We are a consumer brand that sells outdoor electronics, made for us under contract.
Beginners ask us for a folding GPS camera drone with four rotors that they can carry in a jacket pocket.

1. Volume: 100,000 a year.
2. Take-off mass under 250 g, the limit of EU class C0. Aim for 215 g. No payload.
3. Folded, with its propellers on: at most 170 x 105 x 70 mm. It opens and folds by hand, without tools, and stays as it is put.
4. It hovers for 0.38 hours (23 minutes) on one charge, at an average draw of 33 W. Full thrust is at least 1.7 times its weight, for gusts.
5. The user changes the battery by hand and cannot fit it upside down. It suits our charger: 7.6 V, five-way blade connector at 2.5 mm pitch. In the air, nothing short of a short circuit may cut the supply.
6. A 4K camera with a 110 degree view, which the pilot aims in flight from level to straight down. It records on a microSD card (15 x 11 x 1 mm) that is reached from outside.
7. It returns home by satellite, and holds its place near the ground without satellites. It works with our handset: control at 2.4 GHz to 500 m, video at 5 GHz to 300 m, in the open.
8. It survives a landing at 10 g on hard ground, and a hand that pushes the end of an arm sideways with 12 N, open or folded.
9. Lights show from below and from ahead.
10. Dry weather, 0 to 40 °C.
11. The owner can replace a propeller with a small screwdriver.
12. Cost: 60 euros at the factory gate with one battery, without the handset.
13. The maker moulds plastics, turns small metal parts and assembles electronics. Its mould tools open straight and may have plain slides, but no collapsing or unscrewing cores. Final assembly is by hand, with screwdrivers and soldering irons.

## Design

Three targets pull against each other: mass, flight time and folded size. I start with the energy, because the battery is the largest lump.

33 W for 0.38 h is 12.5 Wh, or 1.65 Ah at 7.6 V. Two pouch cells of 1,700 mAh give 12.9 Wh. They measure 70 x 27 x 7.8 mm and weigh 31 g each, 62 g of my 215. Stood on edge side by side they are only 15.6 mm thick, so the body can be a narrow spine with room for arms beside it.

**Rotors that lift on 33 W and still go in a pocket**

Ideal hover power falls as the rotor grows, in inverse proportion to its diameter. I choose 120 mm. A 100 mm rotor would need 20 % more. Seen from above, the front tips clear the head by about 11 mm. With 140 mm that shrinks to about 1 mm, and I want free air under the discs.

A rigid 120 mm propeller won't fold small enough. The folded front motors lie at x = -57, so a blade turned fore and aft would reach x = -117. With the nose at 87, that makes 204 mm against 170 allowed. So each blade turns on its own pivot, 5 mm from the shaft. Spin flings it out, and folded it lies along the arm.

Free on its pivot, a folded blade would swing about: its 1.02 g, centred some 24 mm out, pull with 0.24 mN m. So a wave washer between blade and strap presses with about 0.5 N. At a friction of 0.2 on two faces, 2.8 mm from the pivot's middle, that holds 2 x 0.2 x 0.5 x 2.8 = 0.56 mN m. Spin overcomes it near 650 rpm. In hover, spin pulls a blade straight with up to 0.00102 x 963² x 0.005 x 0.024 = 0.11 N m, so the washer leaves it at most 0.3 degrees off. The pivot's own friction, under 27 N of pull, could leave 6 degrees until vibration works it out.

The washers don't stop the rotor itself from turning. Both folded blades lie to one side of the shaft and pull on it with 2 x 0.24 = 0.48 mN m. Only the magnets' grip on the stator's teeth holds against that, and I have no figure for it.

All four arms in one plane is the simplest layout, but 90 mm arms that fold toward each other along the same flank must then lie side by side. Another pod of 21 mm on each side makes the drone over 120 mm wide. I stack them instead: the front hinges sit 25 mm above the rear ones, and the front arms fold back over the rear blades with under 2 mm to spare. Folded, the whole measures about 154 x 92 x 63 mm.

Each motor is a direct-drive outrunner with a bought 15 mm stator. I estimate 5.5 mN m at 9,200 rpm for 0.58 N of lift, and 11 mN m at 13,000 rpm for 1.15 N. The motor holds 8 mN m and peaks at 13, so hover is continuous and full throttle is for bursts. Shaft power in hover is 4 x 0.0055 x 963 = 21 W. The rest of the 33 W covers motor losses and electronics.

Base and bell cap are turned from 6061 bar, because the air gap is only 0.15 mm and the bearing bore must run true with the stator seat. The flux ring is bored from steel tube to a 0.6 mm wall. Lift passes from the cap to a collar on the shaft, then through a clip to the lower bearing's flange, so no press fit carries it.

**Hinges that neither rattle nor droop**

Each arm ends in a moulded eye between a seat on the lower shell and a flanged pin of glass-filled nylon. Inside the eye, a spring presses an acetal cam on two lobes. The spring rate is 5.2 N/mm and it is squeezed by 3.8 mm, which gives 20 N. The eye would tip about its far edge, 6.3 mm behind the pivot, so it stays on its seat until lift reaches 20 x 6.3 / 96.3 = 1.3 N. The arm's own weight brings that to about 1.45 N, and a rotor gives an estimated 1.15 N. The cam's notches lie 6 degrees past the stops, so an arm at a stop is pressed against it. Going over a lobe takes about 23 N x 5 mm x tan 38° = 0.09 N m, or 1 N at the motor: easy by hand, and well above the 13 mN m of motor reaction.

A hand with 12 N on the motor puts about 90 N on a stop some 12 mm from the pivot. The rear tongue is the narrower, at 9.2 mm with 1.5 mm walls. It sees 12 x 78 = 936 N mm on a section modulus of 93 mm³, so 10 MPa nominal. I expect about 24 MPa at the corners. PC-ABS takes that, and webs in the shell stand behind the stops.

The arms are channels, open below, with screwed ABS covers. Five wires are laid in, not threaded. An open channel is soft in twist, so four diagonal ribs cross it. The wires pass under the eye into a slack loop that gives up 15 mm as the arm folds.

**Battery, boards and heat**

The pack slides in from behind, into a tray of flame-retardant ABS, and a latch moulded on its case holds it. Lugs on its flanks sit below its middle and run in grooves. Upside down they meet the shell's bulkhead with over 50 mm of pack still outside. The pack's protector opens only the charging way, so in flight only the fuse can cut the supply.

The main board sits over the tray on four rubber grommets. The battery contacts have a small board of their own, screwed to the tray, so plugging in doesn't push on the grommets. The satellite receiver goes high in the head, and the two film aerials in the chin, nearly 24 mm ahead of the cells. A flow camera in the belly holds position near the ground.

The video module gives off 1.5 W in the narrow keel. A gap pad 2.1 mm thick and 10 mm square passes that to an aluminium spreader with a drop of about 10 K, and louvres in the belly let air through. Its card holder opens in the left flank.

**One tilt axis for the camera**

A stabilised gimbal needs more motors, sensors and mass, and the cost aim rules it out. One micro servo tilts the camera. On the camera's own axis it would need 12 + 15.6 = 27.6 mm across, and the chin has about 24 inside. It therefore sits behind and drives through a 1:1 gear pair. Plastic journals serve as bearings. A small spring adds about 3.5 mN m of friction to hold the aim, against 10 mN m from the servo. Pointing down, the end of the lens barrel stands 6.4 mm above the ground.

**Making and putting together**

At 100,000 a year nearly every plastic part is injection moulded: shells, covers and tray in ABS grades, arms in PC-ABS, blades and hinge pins in glass-filled nylon. Every tool opens straight. Slides form the vents, the card slot and the battery tunnel.

The lower shell is the base for assembly. Spreader, flow camera, video module, aerials, camera, servo and tray go in from above. Each hinge is then closed with its own screw, before the upper shell exists to get in the way. Boards follow, and the arm wires are soldered from above. The upper shell and nose close with eight screws from below, and the same eight open it for service. Propellers and battery come last.

**Check against the brief**

- Volume: the processes suit it, but mould cavities and hours of hand assembly are still to be worked out.
- Mass: the 215 g aim is missed. I estimate 245 to 247 g with wires and the boards' components. That is under 250 g, but with so little margin that it isn't shown until first units are weighed before release, and production units must be weighed too. I find no cheap way to shed some 30 g, so I ask the buyer: is any mass under 250 g acceptable, or which function may go?
- Folded size: met, 154 x 92 x 63 mm against 170 x 105 x 70. Opening by hand and staying put: met by calculation for the arms, at about 1 N, and for the blades on their pivots, by their washers' friction, 0.56 mN m against 0.24 of weight, as long as tolerances cost the washers no more than 0.08 mm of squeeze. Whether the motors' magnets keep the rotors from turning with their blades folded, against 0.48 mN m, is to be tested. How straight the blades settle in flight, and so the rotors' balance, is to be tested.
- Hover time: 12.9 / 33 = 0.39 h, but only by emptying the cells. With a tenth kept for landing it is 21 minutes, so missed. The 33 W is missed too, unless the mass falls to 237 g: this mass needs 0.60 N a rotor, a little over the 0.58 N above. That takes 5 % more shaft power, so I expect at least 34 W, to be tested. The cells must grow to at least 34 x 0.38 / 0.9 / 7.6 = 1.89 Ah, and further if the draw proves higher. The pack's case has no room for larger cells and must lengthen to the rear, which the folded length allows. Together this adds about 8 g, and 255 g would break the limit, so parts other than the arms must lose at least as much; where is still to be found.
- Thrust: 4.6 N against 2.4 N of weight is 1.9 times at 7.6 V. At 6.6 V, where the controller lands, the motors turn about 10 % slower at full throttle and give about 20 % less thrust: 1.5 times, so missed there. The landing voltage must rise to about 7.1 V; thrust there, and the flight time that this costs, are to be tested.
- Battery: voltage, connector, keying and supply rule met. Each pole has two 7 A contacts. Full speed takes 14 A, and a limit of 16 A would let bursts exceed the contacts' rating, so the controller holds the whole pack's current to 14 A. That leaves nothing over for full speed or for uneven sharing between a pole's contacts, so thrust and contact heat are to be tested at this limit. Shared unevenly, one contact passes 7 A: its maker must allow that, or the limit must drop. The pull to change the pack by hand is also to be tested.
- Camera: lens angle, tilt and card met. With the camera level, the front blades can show in the picture's upper corners, and the picture isn't stabilised; I ask the buyer whether that will do.
- Return home, position hold and radio reach: to be tested.
- Landing: the drone stands on two front studs at x = 39 and two feet at x = -80, with its weight near x = 0. Of 24 N at 10 g, each foot takes 24 x 39 / 119 / 2 = 4 N. That lifts the eye through its 0.25 mm of play before the pin's flange catches it. To be tested.
- 12 N on an arm: to be tested. The rear arm sees 10 MPa nominal, but I have no stress for the shell's stops, which take about 90 N; it must be worked out before release.
- Lights: met, under all four pods and in the nose.
- Dry use, 0 to 40 °C: nothing is sealed; heat at 40 °C is to be tested, as are flight time and thrust at 0 °C, where the cells give less.
- Propeller change: met, two screws a rotor.
- Cost: not costed, so the 60 euros stay open until it is. The single tilt axis, plastic journals and bought stators, bearings and modules serve it.
- Maker's limits: met for mould tools and final assembly, but the pack's ultrasonic weld and the rotors' balancing need machines that the maker must confirm. Springs, die-cut pads, the stamped spreader and bare circuit boards must come from outside.

One more risk is mine. I estimate the arm's twist resonance near 235 Hz, and full throttle turns at 217 Hz. That gap needs a test on moulded arms.

**Three grams from the limit, two minutes short**

The model that follows doesn't yet have the larger cells in a longer case, the weight saved to make up for them or the higher landing voltage. All three hold up its release, and the buyer's answer on mass comes first, because the cells depend on it.

design.py (build123d, millimetres) builds the pieces and their assembly, and ends with product, the parts list, where each made piece names the folder of its shop programs. Its other words: bodies: what moves as one, the first standing still; joins: how the copies of a body hold; joints: a tree, each at 0 in the pose drawn; after: joints that move first; holds_by: the pair that keeps a setting, or hand, or load; stops: copies that meet at the end of a range; couples: gears, screws, belts and cables; followers: pushed along until they touch; springs: their two ends; cables: drawn only; order: each copy with the way it comes from, and how far; show: about six seconds of the product at work; comes_out: pulls right out; limbs: a latch, tab or flap that bends as part of its piece; yearly: how many are made in a year; spec: the ratings, loads, sizes and flows of such a product; drives: what moves each axis; tools: tool points with their payload; balances: it walks, flies, swims or balances. Part 1 of 3:

FILE: design.py
"""Folding GPS camera quadcopter, aimed at 215 g and estimated at 245 to 247 g. x forward, y to the left, z up; origin on the floor under the middle of the rotors."""
import functools
import math
from collections import namedtuple

from build123d import *


# ---------------------------------------------------------------- mouldings
WALL = 1.1
ROOF_WALL = 1.3
KEEL_WALL = 1.2
RIB = 1.2
DRAFT, BOSS_DRAFT = 0.7, 1
SIDE_DRAFT = 2
FIT = 0.15  # play a side between mouldings
SIDES = (1, -1)  # left, right
Screw = namedtuple("Screw", "d pilot clear head head_h boss")
SMALL = Screw(1.4, 1.1, 1.6, 2.7, 1.15, 3.2)  # thread-forming, for covers and boards
LARGE = Screw(1.7, 1.35, 1.9, 3.2, 1.4, 3.8)  # thread-forming, for the shells

# ---------------------------------------------------------------- body; outlines are corners (u, v, radius), plans give the left half
TOP, TOP_X = 58.9, 17
CROWN_ALONG, CROWN_ACROSS = 520, 105
FLANK_Z, FLANK_LEAN = 34, 8
FLANK = [(-62, 14), (-11, 18, 300), (24, 19.4)]
REAR_SEAM, FRONT_SEAM = 26.8, 51.8
NOSE_SEAM, NOSE_SEAM_LEAN = 58, 1.5
BROW = [(50, 28), (57, 28), (66, 0, 70)]  # on top the seam bows forward
POCKET_X = 15
SEAM = [(-90, REAR_SEAM), (-11.9, REAR_SEAM), (-11.5, 34.8), (POCKET_X - 0.7, 37.3), (POCKET_X, FRONT_SEAM), (110, FRONT_SEAM)]
TAIL = [(-57.4, REAR_SEAM), (-52.6, 53, 15), (-10, 61.5), (30, 61.5), (30, 10), (-52.9, 10)]
SHOULDER_Z = 14.6
SHOULDER = [(-60, 10), (-50, 29.2, 2.5), (-21.5, 29.2, 2.5), (-16.6, 18.5, 2), (-10.4, 18.4)]
SHOULDER_TOP = [(0, 20), (36, 20), (36, 30.4), (18.4, 33.1, 6), (15.4, 45), (0, 45)]
NOSE = [(84, 26.9, 18), (87.4, 0, 80)]
HEAD_UPPER = [(POCKET_X - 3, 14), (29, 28.1, 2.5), *NOSE]
HEAD_LOWER = [(-11.5, 18.7), (POCKET_X, 19.6, 3), (25, 28.2, 2.5), *NOSE]
HEAD_LEAN, HEAD_EDGE = 2.5, 2
UNDER_Z, UNDER_RISE, UNDER_CROWN = 33.5, 5.4, 150  # the head's underside: height at x = 0, slope, radius across
BELLY, KEEL_HALF, KEEL_LEAN, KEEL_TOP = 7.8, 12.7, 4, 43
CHIN_X, CHIN_LEAN, CHIN_CHAMFER, CHIN_RADIUS = 61.7, 18.5, 3.4, 5.5
KEEL_STEP_X, KEEL_STEP_Z = -28.5, 10.8
BULKHEAD = -37.2
CHANNEL_HALF, CHANNEL_LEAN = 11.2, 1.5
FIN_SOLID = [(-70, 32.4), (-52, 32.4), (-35.9, 42), (-35.5, 70), (-70, 70)]  # the fins beside the channel are cored under this
RIB_ENDS, RIB_HALF, RIB_PITCH, RIB_COUNT, RIB_GROOVE = (-24, 9), 5.6, 2.3, 4, (1.2, 0.3)
BADGE = (-7.5, 6.5, 3.4, 59.4)  # from x, to x, half width, top
BUTTON = [(-21.6, 3.4, 3.2), (-9.6, 3.4, 0.8)]
BUTTON_X, BUTTON_SEAT, BUTTON_TOP, BUTTON_FLANGE, BUTTON_ROOF = -15.6, 55.8, 57.8, 0.9, 1.2
BUTTON_PLAY, SWITCH_TRAVEL = 0.45, 0.15  # the stem stands clear of the switch by more than the mouldings between them stray
BUTTON_TRAVEL = BUTTON_PLAY + SWITCH_TRAVEL
RETURN_D, RETURN_WIRE, RETURN_COILS, RETURN_FREE = 2.9, 0.3, 3, 4.2  # the button's spring: 1.35 N/mm, 2.5 N at the click, 4.1 N with the switch
RETAINER, RETAINER_HOLE, RETAINER_Z = (9.4, 12.4, 0.25), 3.2, 54.2  # the film that keeps the button in the upper shell
STUD_WIDE = 4
STUDS = [(38.8, 8.6, 1, [(34, 8.6), (34.4, 3.4, 3), (35.8, 1), (41.6, 1), (45.6, 6.6, 6), (51, 8.1), (51, 8.6)]),  # x, y and z of the sole; side view
         (-20.3, 8.6, 4.9, [(-27.6, 8.6), (-27.6, 8.1), (-24.6, 7.4, 3), (-23.2, 4.9), (-17.4, 4.9), (-15.2, 7.3, 4), (-11, 8.1), (-11, 8.6)])]
PAD_T, STUD_PAD, FOOT_PAD = 1, (5, 3), (7.4, 5.4)
FLOW_X, FLOW_BOSS_D, FLOW_BOSS_Z, FLOW_LENS_D = 0.6, 12.4, 4.6, 6
VENT_X, VENT_PITCH, VENT_COUNT, VENT_Z, VENT_SIZE = 36.4, 2.6, 5, 10.6, (1.3, 2)
CARD_X, CARD_Z, CARD_SLOT = -13, 11.6, (11.6, 1.6)  # takes a microSD card, 15 x 11 x 1
CARD_DISH = (8, 3.6, 1.3)  # length, height, depth: a fingertip follows the card through its holder's 1 mm of overtravel
LOUVRE_X, LOUVRE_COUNT, LOUVRE_SIZE = -16, 4, (1.4, 11)  # air for the video module, through the belly
LABELS = [(15.3, 14.4, 28.4, 6.8), (15.6, 20.2, 20, 4.7)]  # x, z, length, height
LABEL_T = 0.1
BAND = [(0, 49), (9, 49, 1.5), (14, 44.7, 3), (25, 44.7, 2.9), (25, 51, 2.9), (0, 51.4)]  # the recessed band, seen from ahead
BAND_DEPTH = 0.6
JAW_Z, JAW_RAKE = 49.6, 16  # under this height the face leans back
EYE_Y, EYE_Z, EYE_D, EYE_FLOOR = 20, 47.9, 5, 76
NOSE_SCREW, NOSE_PAD_Z, NOSE_SCREW_Z = (63, 19.5), 42.8, 41.6
SHELL_SCREWS = [(-48, 18.5, REAR_SEAM - 0.8), (53, 19.5, 47)]  # x, y, z where the bosses meet
WAIST_SCREW, WAIST_SEAT = (1.3, 16.3), 35
TOWER_FLOOR = 1.4

# ---------------------------------------------------------------- arms: s from the pivot along the arm, t toward the side that is outside when folded, z from the eye's seat
ARM_FOLD = 116
Arm = namedtuple("Arm", "name pivot heading fold offset bottom top step tongue wire_angle screws brace")
FRONT = Arm("Front", (33, 20.5, FRONT_SEAM - 9.1), 64, ARM_FOLD, 8.5, -3.1, (10.7, 9.8), (27.5, 16), [(0, -1.5), (10, 2.6, 5), (31, 2.6), (31, 14.4), (13, 14.4, 2), (-3, 5)], 15, (37, 77), 13.4)
REAR = Arm("Rear", (-33.5, 22, REAR_SEAM - 9.1), 118, -ARM_FOLD, 4.5, -2.4, (12.4, 10.4), (22.5, 17), [(0, -1.4), (27, -1.4), (27, 7.8), (7, 7.8, 5), (-1, 5.4)], 0, (35,), 11.4)
ARMS = {arm.name: arm for arm in (FRONT, REAR)}
ARM_L, ARM_W, ARM_EDGE = 90, 13, 2.4
RAMP = (72, 79)
POD_R, POD_Z, POD_FLARE = 10.4, 6.5, {"Front": 24, "Rear": 12}
POD_POINT = (50, 3.2)  # the rear pods run out over the foot's outer lug: where the flanks leave the circle, radius at the tip
COVER_T = 1.2
EYE_R, EYE_H, CUP_R = 6.5, 8.8, 5.3
NECK_WALL, BRACE_Z = 1.5, 4  # the tongue bears 12 N at the motor against either stop
LATTICE_STEP, LATTICE_COUNT, LATTICE_T, LATTICE_Z = 11, 4, 0.9, 2.4  # diagonal ribs; the wires run under them
FOLDED_STOP = (19.7, 21.3)  # x of the rib that stops a folded front arm
WIRE_ROOM, CUP_FLOOR, WIRE_GATE = 2, 3.1, (2.4, 5.5)
HORN, HORN_R = (-4.3, 0.6), 2  # the round that the wires bend over as the arm folds
COLLAR_D, COLLAR_H, POST_D, PIVOT_PLAY = 5.6, 3, 5.5, 0.08  # play a side in both journals
EYE_PLAY = 0.25  # under the pin's flange: over the eye, and over the cam's fingers at full lift
DOG_H, DOG_DRAFT = 1.5, 8  # two dogs on the collar clock the hinge pin
PIN_SKIRT_Z, PIN_FLANGE, PIN_TOP, PIN_DOWEL = 6.4, (5.95, 1), 11.8, (2.8, 1.5)  # flange: radius, thickness; the upper shell's dowel: diameter, length
HINGE_SHIM = (6, 13, 0.2)
CAM_R, CAM_T, CAM_LOBES, CAM_LIFT, CAM_FLANK = 5.05, 2, 2, 1, 30
FINGER_R, FINGER_W, FINGER_H = 4, 3.4, 2.7  # the cam is keyed at its rim, so that it slides up to a friction of 0.5
CAM_FLAT = 0.5  # on the rim, where no lobe passes: it keeps the gate's stub off the cup's wall
CAM_OVERRUN = 6  # each notch lies this far past a stop: dogs and fingers take up 2 degrees, the rest presses the arm against it
# 5.2 N/mm, 20 N as fitted: the eye stays on its seat up to 1.45 N of thrust, and the greased detent lets go at 0.1 N m
SPRING_D, SPRING_WIRE, SPRING_COILS, SPRING_FREE, SPRING_SEAT = 7.6, 0.8, 2.5, 9.1, 10.7
FOOT_SCREWS, FOOT_LUG, LUG_D = [(11, 0), (-8.8, 6.2), (-8.8, -6.2)], 1.8, 4.8
FOOT_TOP, FOOT_SOLE = (13.2, 10.4, 3), (9.4, 7.2, 2.2)
WINDOW = (8, 5)
LIGHT_BOARD, LIGHT_Z, LIGHT_PADS = (12, 9, 0.8), 0, [(-4.2, 2.6), (-4.2, -2.6)]

# ---------------------------------------------------------------- 1503 motor and propeller: z from the top of the pod
BELL_D, BELL_Z, RING_BORE = 18, (0.8, 7.6), 16.8
CAP_Z, CAP_RIM, CAP_HUB_D = 5.2, 0.8, 2.8
CAP_VENTS, CAP_VENT_R, CAP_VENT_D = (60, 120, 240, 300), 4.4, 3.2
BASE_D, BASE_Z, BASE_STEP_D, BASE_TUBE_D = 15, (-2, 0.4), 7.6, 6.46
BASE_PCD, BASE_SCREWS, MOTOR_FLOOR = 11, (60, 180, 300), 1.5
WIRE_WAY_R, WIRE_WAY_W, WIRE_WAY_ANGLE = 5.8, 3.2, 150
STATOR_D, STATOR_BORE, STATOR_Z, SLOTS, POLES = 15, 6.5, (1.2, 4.2), 9, 12
TOOTH_W, YOKE_R, SHOE_T, COIL_W, COIL_END = 1.2, 4.1, 0.6, 2.7, 0.6
SHAFT_D, SHAFT_Z, KNURL_D, SHAFT_COLLAR = 2, (-4, 12), 2.04, (2.5, 0.6)
BASE_BORE, BORE_CHAMFER = 4.99, 0.15  # N7 for the bearings
BEARING_D, BEARING_W, BEARING_FLANGE = 5, 2.5, (6.2, 0.6)  # MF52ZZ
CLIP_T, SHIM_T = 0.4, 0.2
M16, M16_PITCH, M16_CLEAR, M16_HEAD = 1.6, 0.35, 1.8, (2.8, 0.8)
WAFER_HEAD = (4, 0.6)  # of the motor screws: 9 MPa on the pod's floor at 0.03 N m
MOTOR_SCREW_L, BLADE_SCREW_L, BLADE_THREAD = 3.5, 6, 2.2  # both end inside their threads, clear of the winding
HUB_R, SLEEVE_D, SLEEVE_H, STRAP_W, STRAP_T = 5, 4.4, 3.5, 6.8, 1.1
BLADE_EYE_D, BLADE_EYE_H = 6.8, 3.25
BLADE_WASHER = (4.6, 6.6)  # bore, outside; squeezed from 0.4 to the gap under the strap, its two waves press with 0.5 N and hold the folded blade
# r from the pivot; leading edge y, z; trailing edge y, z; thickness
BLADE = [(2.6, 1.9, 2, -1.9, 1.3, 2.2), (7, 4.6, 3, -4.9, 0.8, 1.7), (11.5, 6.1, 4, -7.2, 0.3, 1.4), (19, 6.4, 4.7, -8.9, -0.4, 1.25), (27, 6.2, 5, -9.2, 0.2, 1.15),
         (35, 5.6, 5.2, -8.2, 1.6, 1.1), (43, 4.8, 5.4, -6.6, 3.1, 1.05), (50, 3.8, 5.6, -4.6, 4.2, 1), (55, 2.7, 5.7, -2.7, 4.9, 0.95)]
AEROFOIL = [(0.03, 0.55), (0.12, 0.88), (0.3, 1), (0.6, 0.97), (0.9, 0.8)]  # share of the chord from the nose, share of the thickness; full toward the tail, so that it fills
BLADE_TRAIL, BLADE_CAMBER = 0.3, 0.04
# arm, side, sense (1 = anticlockwise from above), heading of the folded blades
ROTORS = [(FRONT, 1, -1, 193), (FRONT, -1, 1, 127), (REAR, 1, 1, -35), (REAR, -1, -1, 56)]
BLADE_FOLD, BLADE_SWING, STOW_SPLAY = 92, (217, 219), 8  # from flung out to folded; from folded to the far stop; the rear blades stow clear of the flanks

# ---------------------------------------------------------------- battery, tray and boards
TUNNEL_X, TUNNEL_HALF, TUNNEL_Z = (-35.7, 20.5), 10.1, (15.55, 47.55)  # at the mouth
TUNNEL_DRAFT, TRAY_WALL = 0.55, 1
TUNNEL_CORNER = 0.2  # clears the pack's square edges
TRAY_SCREW = (23.2, 6.5)
TRAY_HOLE_D, TRAY_COLUMNS, TRAY_ROWS = 1.8, (2.4, 5.3, 8.2), [-26 + 3 * k for k in (*range(6), *range(8, 14))]
LATCH_WINDOW, SILL = (-29.6, 3.7), 12.9
KEY_X, KEY_Z, KEY_H = (8, 18), (27.6, 29.6), 1.2  # lugs under the pack's middle: upside down it stops at the mouth
COMBS, COMB_GAP = {"Front": 17.4, "Rear": -24.3}, 3.3  # x of the ribs that grip each arm's five wires
PACK_WALL, LID_FLANK, PACK_PLAY, PACK_SPLIT, PACK_FACE, PACK_NOSE = 1.1, 0.95, 0.15, -3.3, -37.5, 20.1  # the flanks taper with the tunnel
DIRECTOR, FLASH = (0.44, 0.3), (0.15, 0.55)  # width and height of the ridge that starts the weld, and of the bead that it presses out inside
PACK = [(-59, 15.65, 2.5), (BULKHEAD, 15.65), (PACK_NOSE, 16.2, 1.5), (PACK_NOSE, 46.9, 1.5), (PACK_FACE, 47.45), (PACK_FACE, 54), (-42.6, 54), (-42.6, 56.8, 1.2), (-55.2, 55.6, 10), (-62.9, 28.5, 5)]
PACK_PINS = [(-56, 27), (-47.8, 51.2)]
LATCH_ROOT, LATCH_TIP, LATCH_TOP, LATCH_LIFT, LATCH_TAPER = -54.5, -31.6, 14.25, 3.7, (2.5, 0.9)
LATCH = [(-57.2, 16.2), (-57.2, 11.8, 1), (-46, 11.9), (-45, 11.5), (-44, 11.9), (-43, 11.5), (-42, 11.9), (-41, 11.5), (-40, 12), (-38.5, 13), (-35.65, 13), (-35.65, 12.1), (-34.3, 12.1), (LATCH_TIP, 13.1),
         (LATCH_TIP, LATCH_TOP), (LATCH_ROOT, LATCH_TOP, 0.6), (LATCH_ROOT, 16.2)]  # catches 0.8 deep with 0.2 to spare along the slide, lifts 1.15
CELL, CELL_X, CELL_Z = (70, 7.8, 27), -17.2, 17.5  # the case leaves them 1.9 to swell at their middle, and 1.2 over their folded edges
PACK_BOARD, PACK_BOARD_Z = (-55, -38.7, 7.9, 0.8), 46.8  # from x, to x, half width, thickness
PACK_PADS = [(-53.15, 5.4), (-53.15, 2.6), (-53.15, -5.4)]  # plus, tap, minus
THERMISTOR, THERMISTOR_PADS = (0.5, 3.6, 8), [(-53.15, -1), (-53.15, -2.7)]
PACK_WIRE_D, PHASE_D, LAMP_D = 1.5, 0.8, 0.5  # 20, 26 and 32 AWG in thin-wall FEP
CONTACTS, CONTACT_PITCH, CONTACT, CONTACT_BLOCK = 5, 2.5, (5, 0.6, 2.4), (4.4, 14.4, 3.6)  # 2.5 mm blade battery connector
BOARD_Z, BOARD_T = 51.2, 1
BOARD = [(-29.9, 11.5, 1), (-20, 11.5, 1), (-17.5, 13.2, 1), (33.5, 13.2, 1)]
CONTACT_BOARD, CONTACT_SCREW = [(BULKHEAD + 0.2, 7.2), (-35.4, 7.2, 0.5), (-35.4, 11.2, 1), (-30.4, 11.2, 1)], (-33, 9.3)
FEED_PADS, INLET_PADS = [(-32.1, 3.75), (-32.1, 0), (-32.1, -3.75)], [(-22.5, 9.4), (-20.4, 7), (-22.5, -9.4)]  # plus, thermistor, minus: on the contact board, on the main board
BOARD_SCREWS, GROMMET = [(-27, 7.6), (17, 6)], (4.4, 3, 0.5)  # grommet: flange, groove, flange thickness as fitted
SHOULDER_SCREW = (4, 2, 2.8)  # head, shoulder, thread length: the shoulder seats on the post and sets the grommet's squeeze
WIRE_PAD_Y, PHASE_PITCH = 11.8, 3.5
PHASE_PADS, LAMP_PADS = {"Front": 5.7, "Rear": -16.5}, {"Front": 16.2, "Rear": -7}  # x of each arm's first pad
LAMP_PITCH, RADIO_SOCKET = 1.6, (0.4, 9.6)
WIRE_LANES, WIRE_TOP, COAX_D = (-1.3, -0.5, 0.3, 0.95, 1.45), 54.8, 0.8  # an arm's wires side by side in their comb; their height over the board
PLUGS = {"Satellite": (2, 6, 1), "Eye": (-7, 4, 1), "Video": (-4.6, 4, -1), "Servo": (4.6, 3, -1)}  # JST SH at the board's front edge: y, pins, on top or under
PLUG_X, PLUG_OUT, PLUG_H = 32.9, 2, 2.9
SWITCH, SWITCH_H = (3.9, 2.9, 1.5), 2
BARO, FOAM, FOAM_Z = (25, 9), (5, 5, 4), 56.8  # the foam hangs from the roof, and its dry face presses on the sensor
GPS_X, GPS_Z, GPS_SCREW_Y = 48.5, 50.7, 11.6
VIDEO, VIDEO_Z, VIDEO_SCREWS = (-26.5, 19, 10.6, 0.8), 12.4, [(-24, -5), (16, 7)]
VIDEO_SOCKETS = {"Main": (17, -3, 5.6), "Camera": (17, 2.6, 5), "Flow": (FLOW_X, -7.5, 4)}  # on top: x, y, width
SHIELD, THERMAL_PAD = (-4, 18.5, -9, 4.6, 1), (12.5, -2.2, 10)  # under the video board; the pad: x, y, side
SPREADER_X, SPREADER_TOP, SPREADER_T, SPREADER_BEND = (-5.6, 20.6), 25, 0.3, 0.5
SPREADER_HOLES = [(*VIDEO_SCREWS[1], 4), (FLOW_X, 0, 9.6)]
AERIAL_X, AERIAL_Z, AERIAL_SIZE = 52.5, 32.4, (22, 6, 0.4)  # in the chin, 24 clear of the cells: control link on the left, Wi-Fi on the right

# ---------------------------------------------------------------- camera
TILT_X, TILT_Z = 54.5, 18
BARREL_R, BARREL_HALF, SNOUT_D, SNOUT_L, LENS_D = 8.5, 6, 11.4, 11.6, 7
JOURNAL_D, JOURNAL_PLAY, JOURNAL_Y, SADDLE_Y, SADDLE_HALF, END_PLAY = 3.6, 0.08, 10.3, 9.3, 3.6, 0.2
DRAG_D, DRAG_WIRE, DRAG_COILS, DRAG_FREE = 5.4, 0.4, 2, 5.5  # 2.5 N presses the carrier on its left saddle: 3.5 mN m of friction holds the aim
SENSOR, HOLDER = (-1.5, -0.5, 4.25), (-0.5, 4, 4)  # the camera module's board and lens holder: from x, to x, half side
MODULE, TEETH, BACKLASH, GEAR_Y = 0.6, 26, 0.06, (6.3, 8.3)
SERVO_X = TILT_X - MODULE * TEETH
SERVO, SERVO_Y, SERVO_SHAFT = (16.2, 8.2), (-10.2, 5.4), (3.9, 3.2)
BRACKET_Z, BRACKET_SCREWS, CRADLE_Y = 27.2, [(28, 8.4), (46.6, -8.6)], (-6.5, 0.2)
CARRIER_PIN = (-5.4, -3.4)
LEAD_ANGLE = 135  # where the camera's lead leaves the barrel


# ================================================================ outlines and drafted bodies
def tan(degrees):
    return math.tan(math.radians(degrees))


def polar(r, degrees, x=0.0, y=0.0):
    return x + r * math.cos(math.radians(degrees)), y + r * math.sin(math.radians(degrees))


def both(half):
    """A whole plan from its left half."""
    return [*half, *((x, -y, *r) for x, y, *r in half[::-1] if y)]


def both_sides(half):
    """A whole end view from its left side."""
    return [*half, *((-y, z, *r) for y, z, *r in half[::-1])]


def oblong(x0, x1, y0, y1, r=0.0):
    return [(x0, y0, r), (x1, y0, r), (x1, y1, r), (x0, y1, r)]


def centred(length, width, r=0.0, x=0.0, y=0.0):
    return oblong(x - length / 2, x + length / 2, y - width / 2, y + width / 2, r)


def sided(corners, side):
    return [(x, side * y, *r) for x, y, *r in corners]


def flanking(end_view, side):
    return [(side * y, z, *r) for y, z, *r in end_view]


def turned(corners, degrees, x=0.0, y=0.0):
    c, s = polar(1, degrees)
    return [(x + u * c - v * s, y + u * s + v * c, *r) for u, v, *r in corners]


def outline(corners, inset=0.0, z=0.0):
    """A closed wire at height z through rounded corners, set in by inset."""
    if sum(a[0] * b[1] - a[1] * b[0] for a, b in zip(corners, corners[1:] + corners[:1])) < 0:
        corners = corners[::-1]
    points, arcs, edges = [Vector(c[0], c[1], z) for c in corners], [], []
    for k, p in enumerate(points):
        a, b = (p - points[k - 1]).normalized(), (points[(k + 1) % len(points)] - p).normalized()
        turn = math.atan2(a.cross(b).Z, a.dot(b))
        inward = Vector(-a.Y - b.Y, a.X + b.X).normalized() / math.cos(turn / 2)
        p, hand = p + inward * inset, math.copysign(1, turn)
        r = max(corners[k][2] - hand * inset, 0.2) if corners[k][2:] and corners[k][2] else 0
        run = r * math.tan(abs(turn) / 2)
        arcs.append((p - a * run, p + inward * hand * r * (1 - math.cos(turn / 2)), p + b * run))
    for (start, middle, end), (following, _, _) in zip(arcs, arcs[1:] + arcs[:1]):
        if (end - start).length > 1e-6:
            edges.append(Edge.make_three_point_arc(start, middle, end))
        if (following - end).length > 1e-6:
            edges.append(Edge.make_line(end, following))
    return Wire(edges)


def prism(corners, z0, z1, draft=0.0, inset=0.0, at=Plane.XY, below=0.0):
    """The outline at z0, drawn to z1 and leaning in by draft on the way; it runs on for below behind z0."""
    z, lean = z0 - math.copysign(below, z1 - z0), tan(draft)
    first = at * outline(corners, inset - below * lean, z)
    if not draft:
        return Solid.extrude(Face(first), at.z_dir * (z1 - z))
    return Solid.make_loft([first, at * outline(corners, inset + abs(z1 - z0) * lean, z1)], True)


def across(side_view, y0=-60.0, y1=60.0, draft=0.0, inset=0.0, below=0.0):
    """A side view (x, z) drawn from y0 to y1."""
    return prism(side_view, -y0, -y1, draft, inset, Plane.XZ, below)


def along(end_view, x0, x1, draft=0.0, inset=0.0):
    """An end view (y, z) drawn from x0 to x1."""
    return prism(end_view, x0, x1, draft, inset, Plane.YZ)


def block(x0, x1, y0, y1, z0, z1):
    return Solid.make_box(abs(x1 - x0), abs(y1 - y0), abs(z1 - z0), Plane((min(x0, x1), min(y0, y1), min(z0, z1))))


def peg(x, y, d, z0, z1, draft=0.0, at=Plane.XY):
    """A pin or boss of diameter d at z0, which narrows toward z1."""
    foot = Plane(at.from_local_coords((x, y, z0)), x_dir=at.x_dir, z_dir=at.z_dir * math.copysign(1, z1 - z0))
    h = abs(z1 - z0)
    return Solid.make_cone(d / 2, d / 2 - h * tan(draft), h, foot) if draft else Solid.make_cylinder(d / 2, h, foot)


def spun(half_section):
    """A half section (r, z) turned about z."""
    return Solid.revolve(Plane.XZ * Face(outline(half_section)), 360, Axis.Z)


def one(shape):
    """The solid that a boolean leaves."""
    return max(shape.solids(), key=lambda s: s.volume)


def rim(solid, upper):
    """The edges round the upper or lower face of a solid."""
    faces = [f for f in solid.faces() if f.normal_at().Z * (1 if upper else -1) > 0.8]
    return max(faces, key=lambda f: f.area).edges()


# ================================================================ the body's skin
@functools.cache
def roof(inset=0.0):
    """All that lies under the crowned top."""
    r, top, axis = CROWN_ACROSS - inset, TOP - inset, Axis((TOP_X, 0, TOP - CROWN_ALONG), (0, 1, 0))
    edge = top - r + math.sqrt(r * r - 40 * 40)
    crown = Edge.make_three_point_arc((TOP_X, -40, edge), (TOP_X, 0, top), (TOP_X, 40, edge))
    sides = Wire.make_polygon([(TOP_X, 40, edge), (TOP_X, 40, 0), (TOP_X, -40, 0), (TOP_X, -40, edge)], close=False)
    return Solid.revolve(Face(Wire([crown, *sides.edges()])).rotate(axis, -11), 22, axis)


@functools.cache
def underside(inset=0.0):
    """All that lies over the head's rising underside."""
    r = UNDER_CROWN - inset
    edge = inset + r - math.sqrt(r * r - 40 * 40)
    keel = Edge.make_three_point_arc((-30, -40, edge), (-30, 0, inset), (-30, 40, edge))
    sides = Wire.make_polygon([(-30, 40, edge), (-30, 40, 40), (-30, -40, 40), (-30, -40, edge)], close=False)
    return Solid.extrude(Face(Wire([keel, *sides.edges()])), (135, 0, 0)).rotate(Axis.Y, -UNDER_RISE).translate((0, 0, UNDER_Z))


def roof_inset(inset):
    return inset * ROOF_WALL / WALL


def over_seam():
    return across([*SEAM, (SEAM[-1][0], 90), (SEAM[0][0], 90)])


@functools.cache
def nose_zone(top=62):
    """All that lies ahead of the nose cap's seam."""
    lean = 50 * tan(NOSE_SEAM_LEAN)
    ahead = across([(NOSE_SEAM + lean, FRONT_SEAM - 50), (130, FRONT_SEAM - 50), (130, FRONT_SEAM + 50), (NOSE_SEAM - lean, FRONT_SEAM + 50)])
    return one(ahead - prism(both(BROW), FRONT_SEAM + 0.2, top, NOSE_SEAM_LEAN))


@functools.cache
def head(plan, inset=0.0, more=0.0):
    """The wide head with its rounded nose; plan is "upper" or "lower", which differ behind the hinges. more thickens its upright walls."""
    walls = prism(both(HEAD_UPPER if plan == "upper" else HEAD_LOWER), FRONT_SEAM, 28, HEAD_LEAN, inset + more, below=10)
    solid = one(walls & roof(roof_inset(inset)) & underside(inset))
    free = lambda edges: [e for e in edges if e.center().X > POCKET_X - 2.9 or plan == "lower" and abs(e.center().Y) > 10]
    if inset:
        return solid
    return solid.fillet(HEAD_EDGE, free(rim(solid, True)) + free(rim(solid, False)))


@functools.cache
def fuselage(inset=0.0):
    solid = one(prism(both(FLANK), FLANK_Z, 62, FLANK_LEAN, inset, below=4 * bool(inset)) & roof(roof_inset(inset)) & across([(POCKET_X + 0.6 + 3 * inset if x == TAIL[-2][0] else x, *rest) for x, *rest in TAIL], inset=inset))
    if inset:
        return solid
    top = [e for e in solid.edges() if e.center().Z > FLANK_Z + 1 and abs(e.center().Y) > 8 and e.center().X < POCKET_X and (e.center().Z > 54 or e.center().X < -40)]
    return solid.fillet(0.9, top)


@functools.cache
def shoulder_tops(inset=0.0):
    """The rear shoulders over the seam, blended into the flanks."""
    sweep = Vector(FLANK[1][0] - FLANK[0][0], FLANK[1][1] - FLANK[0][1], 0)
    start = Plane.YZ * Face(outline([(y - 4 * (y == 0), z, *r) for y, z, *r in SHOULDER_TOP], inset, FLANK[1][0]))
    blend = Solid.extrude(start.translate(sweep * 0.1), sweep * -1.2)
    left = one(prism([*SHOULDER, (SHOULDER[-1][0], 4), (SHOULDER[0][0], 4)], REAR_SEAM, 46, SIDE_DRAFT, inset, below=2) & blend & across(TAIL, inset=inset))
    if not inset:
        left = left.fillet(1.6, top_edges(left))
    return [left, left.mirror(Plane.XZ)]


def top_edges(shoulder):
    """The outer edges of a shoulder's top."""
    return [e for e in shoulder.edges() if 30.5 < e.center().Z < 33.4 and e.center().Y > 21 and abs(e.tangent_at().Z) < 0.5]


def channel(z, wall=0.0):
    """The battery channel behind the bulkhead, from the rear seam up or down to z; with wall, the channel and its walls."""
    end = -tan(0.55) if wall else tan(0.55)
    side = end if wall or z < REAR_SEAM else tan(CHANNEL_LEAN)
    plan = lambda h: oblong(-70 + h * end, BULKHEAD + wall - h * end, -CHANNEL_HALF - wall + h * side, CHANNEL_HALF + wall - h * side)
    return Solid.make_loft([outline(plan(-3), z=REAR_SEAM - math.copysign(3, z - REAR_SEAM)), outline(plan(abs(z - REAR_SEAM)), z=z)], True)


@functools.cache
def upper_skin(inset=0.0):
    with BuildPart() as skin:
        add([fuselage(inset), *shoulder_tops(inset), head("upper", inset) & block(0, 72, -40, 40, FRONT_SEAM - 1, 70)])
        if inset:  # one room from shoulder to shoulder
            add(block(BULKHEAD - 2, SHOULDER[-1][0] + 1, -8, 8, REAR_SEAM - 2, FLANK_Z + 1))
    return skin.part


@functools.cache
def keel(inset=0.0):
    """The narrow belly and the leaning chin."""
    rise = KEEL_TOP - BELLY
    side = [(BULKHEAD - 0.2, KEEL_STEP_Z), (KEEL_STEP_X - 0.1, KEEL_STEP_Z), (KEEL_STEP_X, BELLY), (CHIN_X, BELLY, CHIN_RADIUS), (CHIN_X + (rise + 5) * tan(CHIN_LEAN), KEEL_TOP + 5), (BULKHEAD - 0.2, KEEL_TOP + 5)]
    end = [(-KEEL_HALF, BELLY - 0.01, 1.6), (KEEL_HALF, BELLY - 0.01, 1.6), (KEEL_HALF + (rise + 6) * tan(KEEL_LEAN), KEEL_TOP + 6), (-KEEL_HALF - (rise + 6) * tan(KEEL_LEAN), KEEL_TOP + 6)]
    plan = both([(-80, 20), (CHIN_X - CHIN_CHAMFER - 20 + KEEL_HALF, 20), (CHIN_X + 2, KEEL_HALF - CHIN_CHAMFER - 2)])
    chamfers = Solid.extrude(Face(outline(plan, inset, BELLY)).translate((-2 * tan(CHIN_LEAN + KEEL_LEAN), 0, -2)), (46 * tan(CHIN_LEAN + KEEL_LEAN), 0, 46))
    return one(across(side, inset=inset) & along(end, -50, 90, inset=inset) & chamfers)


@functools.cache
def lower_skin(inset=0.0):
    shoulders = one(prism(both(SHOULDER), REAR_SEAM, SHOULDER_Z + roof_inset(inset), SIDE_DRAFT, inset, below=12) & across([TAIL[0], (TAIL[0][0] - 4, 42), (30, 42), *TAIL[-2:]], inset=inset))
    if not inset:
        shoulders = shoulders.fillet(1, rim(shoulders, False))
    with BuildPart() as skin:
        add([keel(inset), shoulders, head("lower", inset, inset / 3) if inset else head("lower") - nose_zone()])
    return skin.part


# ================================================================ hinge places
def hand(arm, side):
    """1 where the arm's t is its own y, -1 where it is mirrored."""
    return -side * int(math.copysign(1, arm.fold))


def arm_place(arm, side, fold=0.0):
    x, y, z = arm.pivot
    return Pos(x, side * y, z) * Rot(0, 0, side * (arm.heading + fold))


def arm_point(arm, side, s, t, z=0.0, fold=0.0):
    return tuple((arm_place(arm, side, fold) * Pos(s, hand(arm, side) * t, z)).position)


def motor_place(arm, side):
    return arm_place(arm, side) * Pos(ARM_L, hand(arm, side) * arm.offset, POD_Z)


def cam_place(arm, side):
    return arm_place(arm, side, arm.fold / 2)


def tongue_sides(arm):
    """t of the tongue's inner and outer face."""
    return tuple(t for s, t, *_ in arm.tongue if s > 25)


def pocket(arm, side):
    """The opening that a tongue sweeps; its ends are the stops, but a folded front arm stops on a rib."""
    inner, outer = tongue_sides(arm)
    x, y, z = arm.pivot
    opened = [arm_point(arm, 1, s, outer)[:2] for s in (8, 22)]
    folded = [arm_point(arm, 1, s, inner, fold=arm.fold)[:2] for s in (22, 8)] if arm is REAR else [(POCKET_X - 2, 32), (POCKET_X - 2, 16), (x, 16)]
    corners = [*opened, (x, y + 20), *folded] + [(x, y - 3)] * (arm is REAR)
    return prism(sided(corners, side), z, z + 12, -DRAFT, below=0.3)


# ================================================================ shells
def counterbore(x, y, screw, seat, through):
    """A screw's way in from below: the head's bore up to its seat, then the shank's."""
    return one(peg(x, y, screw.head + 0.3, seat, seat - 16, -DRAFT) + peg(x, y, screw.clear, seat - 1, through))


def pilot(x, y, screw, z, depth):
    """The cored hole for a thread-forming screw, upward from z."""
    return peg(x, y, screw.pilot + 0.07, z, z + depth, DRAFT)


def tunnel_opening(z):
    """The bulkhead's opening for the battery, from the rear seam up or down to z."""
    return prism(oblong(BULKHEAD - 2, BULKHEAD + 3, -TUNNEL_HALF, TUNNEL_HALF), z, REAR_SEAM + math.copysign(2, REAR_SEAM - z), -0.55)


def key_notch():
    half = pack_flank(KEY_X[0]) + KEY_H + 0.25
    return prism(oblong(BULKHEAD - 2, BULKHEAD + 3, -half, half), KEY_Z[1] + 0.9, REAR_SEAM - 2, -0.55)


def contact_notch():
    """Its top holds the contact board down, and with it the tray's mouth."""
    half = CONTACT_BLOCK[1] / 2 + 0.2
    return prism(oblong(BULKHEAD - 2, BULKHEAD + 3, -half, half), BOARD_Z + BOARD_T, TUNNEL_Z[1] - 1, -DRAFT)


def rib_grooves():
    """The concentric grooves round the button."""
    grooves = []
    for k in range(RIB_COUNT):
        grow, (wide, deep) = k * RIB_PITCH, RIB_GROOVE
        ring = oblong(RIB_ENDS[0] - grow, RIB_ENDS[1] + grow, -RIB_HALF - grow, RIB_HALF + grow, RIB_HALF - 0.8 + grow)
        grooves.append(one(prism(ring, 54, 61) - prism(ring, 53, 62, inset=wide) - roof(deep)))
    return grooves


def button_hole():
    return prism(both(BUTTON), BUTTON_SEAT, 61, -1, -FIT, below=1)


def hinge_dowel(arm, side, top):
    """The dowel that enters a hinge pin's head, under its boss."""
    d, length = PIN_DOWEL
    tip = PIN_TOP - length
    return spun([(0, tip), (d / 2 - 0.5, tip), (d / 2, tip + 0.5), (d / 2, PIN_TOP + 0.05), (d / 2 + 0.8, PIN_TOP + 0.05), (d / 2 + 0.85, top), (0, top)]).moved(arm_place(arm, side))


def dogs(top, play=0.0):
    """Two opposite quadrants over the collar; their flanks lean, and so lead the pin in."""
    inset = -DOG_H / 2 * tan(DOG_DRAFT) - play
    return [prism(turned(oblong(0, 4, 0, 4), turn), COLLAR_H, top, DOG_DRAFT, inset, below=0.1) for turn in (0, 180)]


@functools.cache
def make_upper_shell():
    with BuildPart() as shell:
        add(upper_skin())
        add(over_seam() - nose_zone(), mode=Mode.INTERSECT)
        add(upper_skin(WALL).cut(channel(62, WALL), across(FIN_SOLID)), mode=Mode.SUBTRACT)
        add([channel(62), tunnel_opening(TUNNEL_Z[1]), key_notch(), contact_notch(), *rib_grooves()], mode=Mode.SUBTRACT)
        # the badge, and under the roof the button's guide, the foam's seat, the hinge dowels and the screw bosses
        features, pilots = [prism(oblong(*BADGE[:2], -BADGE[2], BADGE[2], 1.5), BADGE[3], TOP - 1, -20), prism(both(BUTTON), BUTTON_SEAT, 59, -1, -1.5) & roof(0.6)], [button_hole()]
        features.append(prism(centred(FOAM[0] + 1, FOAM[1] + 0.2, 0.5, *BARO), FOAM_Z, 59) & roof(0.6))
        for side, shoulder in zip(SIDES, shoulder_tops(0.5)):
            (x0, y0, z0), (x1, y1, z1) = SHELL_SCREWS
            features += [hinge_dowel(FRONT, side, 15.6) & roof(0.6), hinge_dowel(REAR, side, 18) & shoulder, peg(x0, side * y0, LARGE.boss, z0, 36, -BOSS_DRAFT) & shoulder,
                         peg(x1, side * y1, LARGE.boss, z1, 60, -BOSS_DRAFT) & roof(0.6), peg(GPS_X, side * GPS_SCREW_Y, SMALL.boss, GPS_Z + 0.8, 60, -BOSS_DRAFT) & roof(0.6),
                         prism(sided(oblong(BUTTON_X - 4, BUTTON_X + 4, 4.5, RETAINER[1] / 2), side), RETAINER_Z, 59, -DRAFT) & roof(0.6),
                         peg(WAIST_SCREW[0], side * WAIST_SCREW[1], SMALL.boss - 0.2, WAIST_SEAT, 58, -0.55) & fuselage(0.5) & over_seam()]
            pilots += [*(pilot(x, side * y, LARGE, z, 5.4) for x, y, z in SHELL_SCREWS), peg(GPS_X, side * GPS_SCREW_Y, SMALL.pilot, GPS_Z, GPS_Z + 4.7),
                       pilot(WAIST_SCREW[0], side * WAIST_SCREW[1], SMALL, WAIST_SEAT, 5.8)]
        add(features)
        add(pilots, mode=Mode.SUBTRACT)
    return shell.part


def chin_slot():
    """The slot that the lens swings in: down the chin and back under the belly."""
    half = BARREL_HALF + 2 * END_PLAY
    arch = [(-half - 0.25, 0), (half + 0.25, 0), (half, TILT_Z + half, half - 0.2), (-half, TILT_Z + half, half - 0.2)]
    return one(along(arch, TILT_X - half - 1, 80) & prism(oblong(TILT_X - half, 85, -half - 1, half + 1), BELLY, 30, DRAFT, below=9))


def flank(z, side):
    """The keel's flank as a plane that faces outward, at height z."""
    return Plane((0, side * (KEEL_HALF + (z - BELLY) * tan(KEEL_LEAN)), z), x_dir=(1, 0, 0), z_dir=(0, side, -tan(KEEL_LEAN)))


def side_windows(side, reach=16.5):
    """The vents, and on the left the card slot in its dish."""
    windows = [across(centred(*VENT_SIZE, 0.5, VENT_X + k * VENT_PITCH, VENT_Z), side * (KEEL_HALF - KEEL_WALL - 0.2), side * reach, -1) for k in range(VENT_COUNT)]
    slot = across(centred(*CARD_SLOT, 0.4, CARD_X, CARD_Z), VIDEO[2], reach, -1)
    dish = across(centred(*CARD_DISH[:2], 1.7, CARD_X, CARD_Z), flank(CARD_Z, 1).origin.Y - CARD_DISH[2], reach, -12)
    return windows + [one(slot + dish)] * (side > 0)


def lower_holes():
    """All that enters the lower shell from below."""
    holes = [chin_slot(), peg(FLOW_X, 0, FLOW_LENS_D, FLOW_BOSS_Z + KEEL_WALL + 0.3, FLOW_BOSS_Z - 2, -10)]
    holes += [prism(centred(*LOUVRE_SIZE, 0.5, LOUVRE_X + k * VENT_PITCH), BELLY + KEEL_WALL + 0.2, BELLY - 1, -2) for k in range(LOUVRE_COUNT)]
    for side in SIDES:
        holes.append(one(peg(WAIST_SCREW[0], side * WAIST_SCREW[1], SMALL.head + 0.3, WAIST_SEAT, WAIST_SEAT - 1.5) + peg(WAIST_SCREW[0], side * WAIST_SCREW[1], SMALL.clear, WAIST_SEAT - 1, WAIST_SEAT + 1.4)))
        holes += [counterbore(x, side * y, LARGE, z + COLLAR_H - TOWER_FLOOR, z + COLLAR_H + DOG_H + 0.2) for x, y, z in (FRONT.pivot, REAR.pivot)]
        holes += [counterbore(x, side * y, LARGE, z - TOWER_FLOOR, z + 0.2) for x, y, z in SHELL_SCREWS]
        holes.append(peg(NOSE_SCREW[0], side * NOSE_SCREW[1], SMALL.pilot, NOSE_PAD_Z - 1, NOSE_PAD_Z + 4.4))
    return holes


def bay_openings():
    window = prism(oblong(BULKHEAD - 2, BULKHEAD + 3, -LATCH_WINDOW[1], LATCH_WINDOW[1]), SILL - 1, 17, -DRAFT)
    sill = across([(BULKHEAD - 3, SILL - 2), (BULKHEAD + 4, SILL - 2), (BULKHEAD + 4, SILL), (BULKHEAD + 0.3, SILL), (BULKHEAD - 0.5, SILL - 0.8), (BULKHEAD - 3, SILL - 0.8)])  # with the latch's lead-in
    return [channel(6), tunnel_opening(TUNNEL_Z[0]), one(window - sill)]


def upright_rib(side_view, y, z_top):
    """A rib along x on the chin's floor."""
    return one(across(side_view, y - 2, y + 2) & prism(centred(200, RIB, y=y), z_top, BELLY + 0.5, -0.55))


def end_wall_trims():
    """Over the seam, the shoulders' front walls lean in with the flanks."""
    return [along(flanking([(SHOULDER[-1][1], REAR_SEAM), (22, REAR_SEAM), (22, 36), (SHOULDER[-1][1] - 0.5, 36)], side), SEAM[1][0] - 1, SHOULDER[-1][0] + 0.5, -0.6) for side in SIDES]


def hinge_fittings(side):
    # seats, collars, screw towers and pocket walls on one side of the lower shell
    fittings = []
    for (x, y, z), tower, floor in zip((REAR.pivot, FRONT.pivot), SHELL_SCREWS, (block(-70, 0, -28.4, 28.4, SHOULDER_Z + 0.5, 40), underside(0.5) & block(0, 70, -27.2, 27.2, 0, 60))):
        seat = sided([(x - 6.3, y - 6.3, 6.2), (x + 6.3, y - 6.3, 6.2), (x + 6.3, y + 10), (x - 6.3, y + 10)], side)
        solids = [prism(seat, z - HINGE_SHIM[2], z - 7, -DRAFT) - peg(x, side * y, 2 * CUP_R - 0.4, z, z - 7, DRAFT), peg(x, side * y, COLLAR_D, z + COLLAR_H, z - 7, -DRAFT),
                  peg(tower[0], side * tower[1], LARGE.boss + 2.8, tower[2] + 0.6, tower[2] - 13, -DRAFT) - peg(tower[0], side * tower[1], LARGE.boss + 0.25, tower[2], tower[2] + 1, -8)]
        if x < 0:
            solids.append(prism(sided(oblong(x + 6, SHOULDER[-1][0] - WALL - 0.6, 14, 15.2), side), REAR_SEAM - 0.3, SHOULDER_Z, -0.55))
            # webs behind both stops
            solids += [prism(sided(web, side), REAR_SEAM - 0.5, SHOULDER_Z, -0.55) for web in (oblong(-47.6, -46.4, tower[1] + 2.3, 29), oblong(-17.4, -16.2, 14.6, 19.3))]
        else:  # the front pocket's back wall carries the stop for the folded arm
            stop = y + tongue_sides(FRONT)[0] - 0.1
            solids.append(prism(sided([(POCKET_X + 0.3, 14.4), (x - 5.5, 14.4), (x - 5.5, 15.6), (FOLDED_STOP[1], 15.6), (FOLDED_STOP[1], stop), (FOLDED_STOP[0], stop), (FOLDED_STOP[0], 15.6), (POCKET_X + 0.3, 15.6)], side), FRONT_SEAM - 0.4, 35, -0.6))
            # two webs box in the open stop, between the flank and the screw tower
            solids += [prism(sided(turned(oblong(2.4, 10, -RIB / 2, RIB / 2), angle, *start), side), FRONT_SEAM - 1.4, 38, -0.55) for start, angle in (((50.3, 19.4), FRONT.heading), ((54.6, 18.8), 74))]
            solids.append(prism(sided([(5.5, 15.7), (12.5, 16), (12.5, 17.2), (5.5, 16.9)], side), 38.8, 33, -DRAFT))  # a tongue inside the upper shell's flank
            solids.append(prism(sided(oblong(tower[0] + 2.2, NOSE_SEAM + 0.1, tower[1] - 0.6, tower[1] + 0.6), side), NOSE_PAD_Z + 0.5, 38, -DRAFT))
            solids.append(peg(WAIST_SCREW[0], side * WAIST_SCREW[1], SMALL.head + 1.9, WAIST_SEAT + 2, WAIST_SEAT - 2, -DRAFT) - over_seam())
        fittings += [solid & floor for solid in solids]
    fittings += [(dog & peg(0, 0, POST_D, COLLAR_H - 1, COLLAR_H + DOG_H)).moved(cam_place(arm, side)) for arm in (REAR, FRONT) for dog in dogs(COLLAR_H + DOG_H)]
    x, y = NOSE_SCREW  # the outrigger that the nose cap is screwed to
    return [*fittings, peg(x, side * y, SMALL.boss + 0.2, NOSE_PAD_Z + 5.4, NOSE_PAD_Z, -DRAFT), prism(sided(oblong(SHELL_SCREWS[1][0] + 2.4, x - 1, y - 0.7, y + 0.7), side), NOSE_PAD_Z + 4, NOSE_PAD_Z, -DRAFT)]


def keel_bosses():
    """x, y and top of the bosses for the tray, the video board and the camera bracket."""
    return [*((TRAY_SCREW[0], side * TRAY_SCREW[1], tray_lug_z()) for side in SIDES), *((x, y, VIDEO_Z) for x, y in VIDEO_SCREWS), *((x, y, BRACKET_Z) for x, y in BRACKET_SCREWS)]

def keel_fittings():
    # the camera's saddles, the servo's cradle, rests and guides for the tray's mouth, the wall behind the card's dish, and the bosses
    floor, (x0, x1), z0 = BELLY + 0.5, servo_box(), TILT_Z - SERVO[1] / 2
    saddle = [(TILT_X - SADDLE_HALF - 0.2, floor), (TILT_X + SADDLE_HALF + 0.2, floor), (TILT_X + SADDLE_HALF, TILT_Z), (TILT_X - SADDLE_HALF, TILT_Z)]
    cradle = [(x0 - 1.55, floor), (x1 + 1.55, floor), (x1 + 1.4, TILT_Z), (x1 + 0.2, TILT_Z), (x1 + 0.05, TILT_Z - 0.6), (x1, z0), (x0, z0), (x0 - 0.05, TILT_Z - 0.6), (x0 - 0.2, TILT_Z), (x0 - 1.4, TILT_Z)]
    lead_in = along([(-saddle_face() + 0.1, TILT_Z - 0.7), (saddle_face() - 0.1, TILT_Z - 0.7), (saddle_face() + 0.4, TILT_Z + 0.1), (-saddle_face() - 0.4, TILT_Z + 0.1)], TILT_X - 5, TILT_X + 5)
    guide = TUNNEL_HALF + TRAY_WALL + 0.22
    return [*(upright_rib(saddle, side * SADDLE_Y, TILT_Z).cut(journal_bore(), lead_in) for side in SIDES), *(upright_rib(cradle, y, TILT_Z) for y in CRADLE_Y),
            *(prism(sided(oblong(BULKHEAD + 0.6, BULKHEAD + 3.4, guide, guide + RIB - 0.2), side), REAR_SEAM - 2.5, KEEL_STEP_Z + 1, -0.55) for side in SIDES),
            prism(centred(CARD_DISH[0] + 2.4, 1.4, x=CARD_X, y=VIDEO[2] + 0.92), CARD_Z + CARD_DISH[1] / 2 + 0.9, floor, -DRAFT),
            *(prism(sided(oblong(BULKHEAD + 0.6, BULKHEAD + 5, 4.2, 4.2 + RIB), side), TUNNEL_Z[0] - TRAY_WALL, KEEL_STEP_Z + 0.5, -DRAFT) for side in SIDES),
            prism(oblong(TRAY_SCREW[0] + 1, x0, CRADLE_Y[0] - 0.7, CRADLE_Y[0] + 0.7), z0 - 0.2, floor, -0.55), *(peg(x, y, SMALL.boss, z, floor, -0.55) for x, y, z in keel_bosses())]


def belly_hollows(wall):
    # the flow camera's well and the studs' cores
    return [peg(FLOW_X, 0, FLOW_BOSS_D - 2 * wall, BELLY + 2, FLOW_BOSS_Z + wall, 5),
            *(prism(centred(6.2, STUD_WIDE, 1.9, x, side * y), BELLY + 2, z + wall + 0.1, 1.2, wall) for x, y, z, _ in STUDS for side in SIDES)]


@functools.cache
def make_lower_shell():
    with BuildPart() as shell:
        add(lower_skin())
        add([over_seam(), *end_wall_trims()], mode=Mode.SUBTRACT)
        add([Pos(FLOW_X, 0) * spun([(0, FLOW_BOSS_Z), (FLOW_BOSS_D / 2 - 0.5, FLOW_BOSS_Z, 0.9), (FLOW_BOSS_D / 2, BELLY + 0.5), (0, BELLY + 0.5)]),
             *(across(view) & prism(centred(200, STUD_WIDE, y=side * y), BELLY, 0, 2.5, below=1.2) for _, y, _, view in STUDS for side in SIDES)])
        add([lower_skin(KEEL_WALL) - channel(6, KEEL_WALL), *belly_hollows(KEEL_WALL)], mode=Mode.SUBTRACT)
        add([*bay_openings(), *(pocket(arm, side) for arm in (FRONT, REAR) for side in SIDES)], mode=Mode.SUBTRACT)
        add([*hinge_fittings(1), *hinge_fittings(-1), *keel_fittings()])
        add([*lower_holes(), *side_windows(1), *side_windows(-1), *(peg(x, y, SMALL.pilot, z, z - 3.7) for x, y, z in keel_bosses())], mode=Mode.SUBTRACT)
    return shell.part


def jaw(inset=0.0):
    """All that lies behind the raked lower face."""
    plan = outline(both([(x, y + 0.4 * bool(y), *r) for x, y, *r in HEAD_UPPER]), inset, JAW_Z)
    rise = Vector(tan(JAW_RAKE), 0, 1)
    return Solid.extrude(Face(plan).translate(rise * -14), rise * 28)


def band():
    """The nose's recessed band, drawn along x."""
    return one(along(both_halves(BAND), 68, 95, -1) - (prism(both(HEAD_UPPER), FRONT_SEAM, 28, HEAD_LEAN, BAND_DEPTH, below=10) & jaw(BAND_DEPTH)))


def both_halves(half):
    """A whole end view from its left half, which starts and ends on the middle."""
    return [*half[1:-1], half[-1], *((-y, z, *r) for y, z, *r in half[-2:0:-1])]


def eye_holes():
    return [one(peg(side * EYE_Y, EYE_Z, EYE_D, EYE_FLOOR, 95, -2, Plane.YZ) + peg(side * EYE_Y, EYE_Z, 3.2, EYE_FLOOR + 1, EYE_FLOOR - WALL - 0.3, at=Plane.YZ)) for side in SIDES]


def chin_notch():
    """The nose cap's floor clears the chin."""
    z = NOSE_PAD_Z - 1
    half, x = KEEL_HALF + (z - BELLY) * tan(KEEL_LEAN) + 0.1, CHIN_X + (z - BELLY) * tan(CHIN_LEAN) + 0.1
    return prism(both([(50, half + 0.25), (x - CHIN_CHAMFER + 0.2, half), (x, half - CHIN_CHAMFER + 0.3)]), 36, NOSE_PAD_Z + 1)


def nose_screw_holes():
    return [counterbore(NOSE_SCREW[0], side * NOSE_SCREW[1], SMALL, NOSE_SCREW_Z, NOSE_PAD_Z + 0.1) for side in SIDES]


def nose_room():
    # it leaves pads under the screws, and the eyes' sockets
    with BuildPart() as room:
        add(head("upper", WALL, BAND_DEPTH - 0.1) & jaw(WALL + BAND_DEPTH))
        for side in SIDES:
            add(along(flanking(oblong(NOSE_SCREW[1] - 2.4, NOSE_SCREW[1] + 2.4, 36, NOSE_PAD_Z - 0.07), side), NOSE_SCREW[0] - 2.6, 80, -0.55), mode=Mode.SUBTRACT)
            add(along(flanking(oblong(EYE_Y - EYE_D / 2 - 1.4, 35, 34, 61), side), EYE_FLOOR - WALL, 95, -1), mode=Mode.SUBTRACT)
    return room.part


@functools.cache
def make_nose_cap():
    with BuildPart() as cap:
        add(head("upper") & nose_zone() & jaw())
        add([band(), nose_room()], mode=Mode.SUBTRACT)
        add([chin_notch(), *eye_holes(), *nose_screw_holes()], mode=Mode.SUBTRACT)
    return cap.part


def button_plan():
    return both([(x - BUTTON_X, y, r) for x, y, r in BUTTON])


@functools.cache
def make_power_button():
    plan = button_plan()
    with BuildPart() as button:  # z = 0 where its flange meets the shell
        add(prism(plan, 0, BUTTON_TOP - BUTTON_SEAT, 1))
        chamfer(button.edges().group_by(Axis.Z)[-1], 0.25)
        add(prism(plan, 0, -BUTTON_FLANGE, inset=-BUTTON_FLANGE))
        add(prism(plan, -BUTTON_FLANGE, BUTTON_TOP - BUTTON_SEAT - BUTTON_ROOF, 1, 1), mode=Mode.SUBTRACT)
        add(peg(0, 0, 1.9, BOARD_Z + BOARD_T + SWITCH_H + BUTTON_PLAY - BUTTON_SEAT, 1.2, -1))
        add(peg(0, 0, RETURN_D - 2 * RETURN_WIRE + 0.04, BUTTON_TOP - BUTTON_SEAT - BUTTON_ROOF - 0.5, 1.2))  # grips the spring's end turn
        with Locations((-2.4, 0, BUTTON_TOP - BUTTON_SEAT + 11.75)):
            Sphere(12, mode=Mode.SUBTRACT)  # finger dish
    return button.part


def coil(d, wire, length):
    with BuildPart() as spring:
        with BuildSketch():
            Circle(d / 2)
            Circle(d / 2 - wire, mode=Mode.SUBTRACT)
        extrude(amount=length)
    return spring.part


def return_length():
    return BUTTON_TOP - BUTTON_ROOF - (BOARD_Z + BOARD_T + SWITCH[2])


def make_button_spring():
    return coil(RETURN_D, RETURN_WIRE, return_length())


def make_button_retainer():
    with BuildPart() as film:
        with BuildSketch():
            RectangleRounded(*RETAINER[:2], 0.8)
            Circle(RETAINER_HOLE / 2, mode=Mode.SUBTRACT)
        extrude(amount=RETAINER[2])
    return film.part


# ================================================================ battery tray and pack
def tunnel(x, grow=0.0):
    """The tunnel's half width, floor and roof at x."""
    taper = (x - TUNNEL_X[0]) * tan(TUNNEL_DRAFT) - grow
    return TUNNEL_HALF - taper, TUNNEL_Z[0] + taper, TUNNEL_Z[1] - taper


def tray_lug_z():
    return tunnel(TUNNEL_X[1], TRAY_WALL)[1]


def key_band(x, grow=0.0):
    """Half width, floor and roof of the grooves that the pack's lugs run in."""
    taper = (TUNNEL_X[1] - x) * tan(TUNNEL_DRAFT) + 0.4 + grow
    return tunnel(x, grow)[0] + KEY_H, KEY_Z[0] - taper, KEY_Z[1] + taper


def tray_core(x0=TUNNEL_X[0] - 1, x1=TUNNEL_X[1] + 0.01):
    def section(x):
        (half, z0, z1), (key, low, high) = tunnel(x), key_band(x)
        return both_sides([(half, z0, TUNNEL_CORNER), (half, low), (key, low), (key, high), (half, high), (half, z1, TUNNEL_CORNER)])

    return Solid.make_loft([Plane.YZ * outline(section(x), z=x) for x in (x0, x1)], True)


def tray_front():
    """All that lies ahead of the tray's drafted front face, over its lugs."""
    x, z = TUNNEL_X[1], tray_lug_z() + TRAY_WALL
    return across([(x, z), (x + 30, z), (x + 30, z + 50), (x - 50 * tan(TUNNEL_DRAFT), z + 50)])


def tray_floor_holes():
    window = prism(oblong(TUNNEL_X[0] - 1, LATCH_WINDOW[0], -LATCH_WINDOW[1], LATCH_WINDOW[1]), 13, TUNNEL_Z[0] + 1)
    spots = [(x, y) for x in TRAY_ROWS for y in TRAY_COLUMNS] + [(-29.4, 6), (-31.2, 8.2), (-33, 6)]
    return [window, *(peg(x, side * y, TRAY_HOLE_D, 13, TUNNEL_Z[0] + 1) for x, y in spots for side in SIDES)]
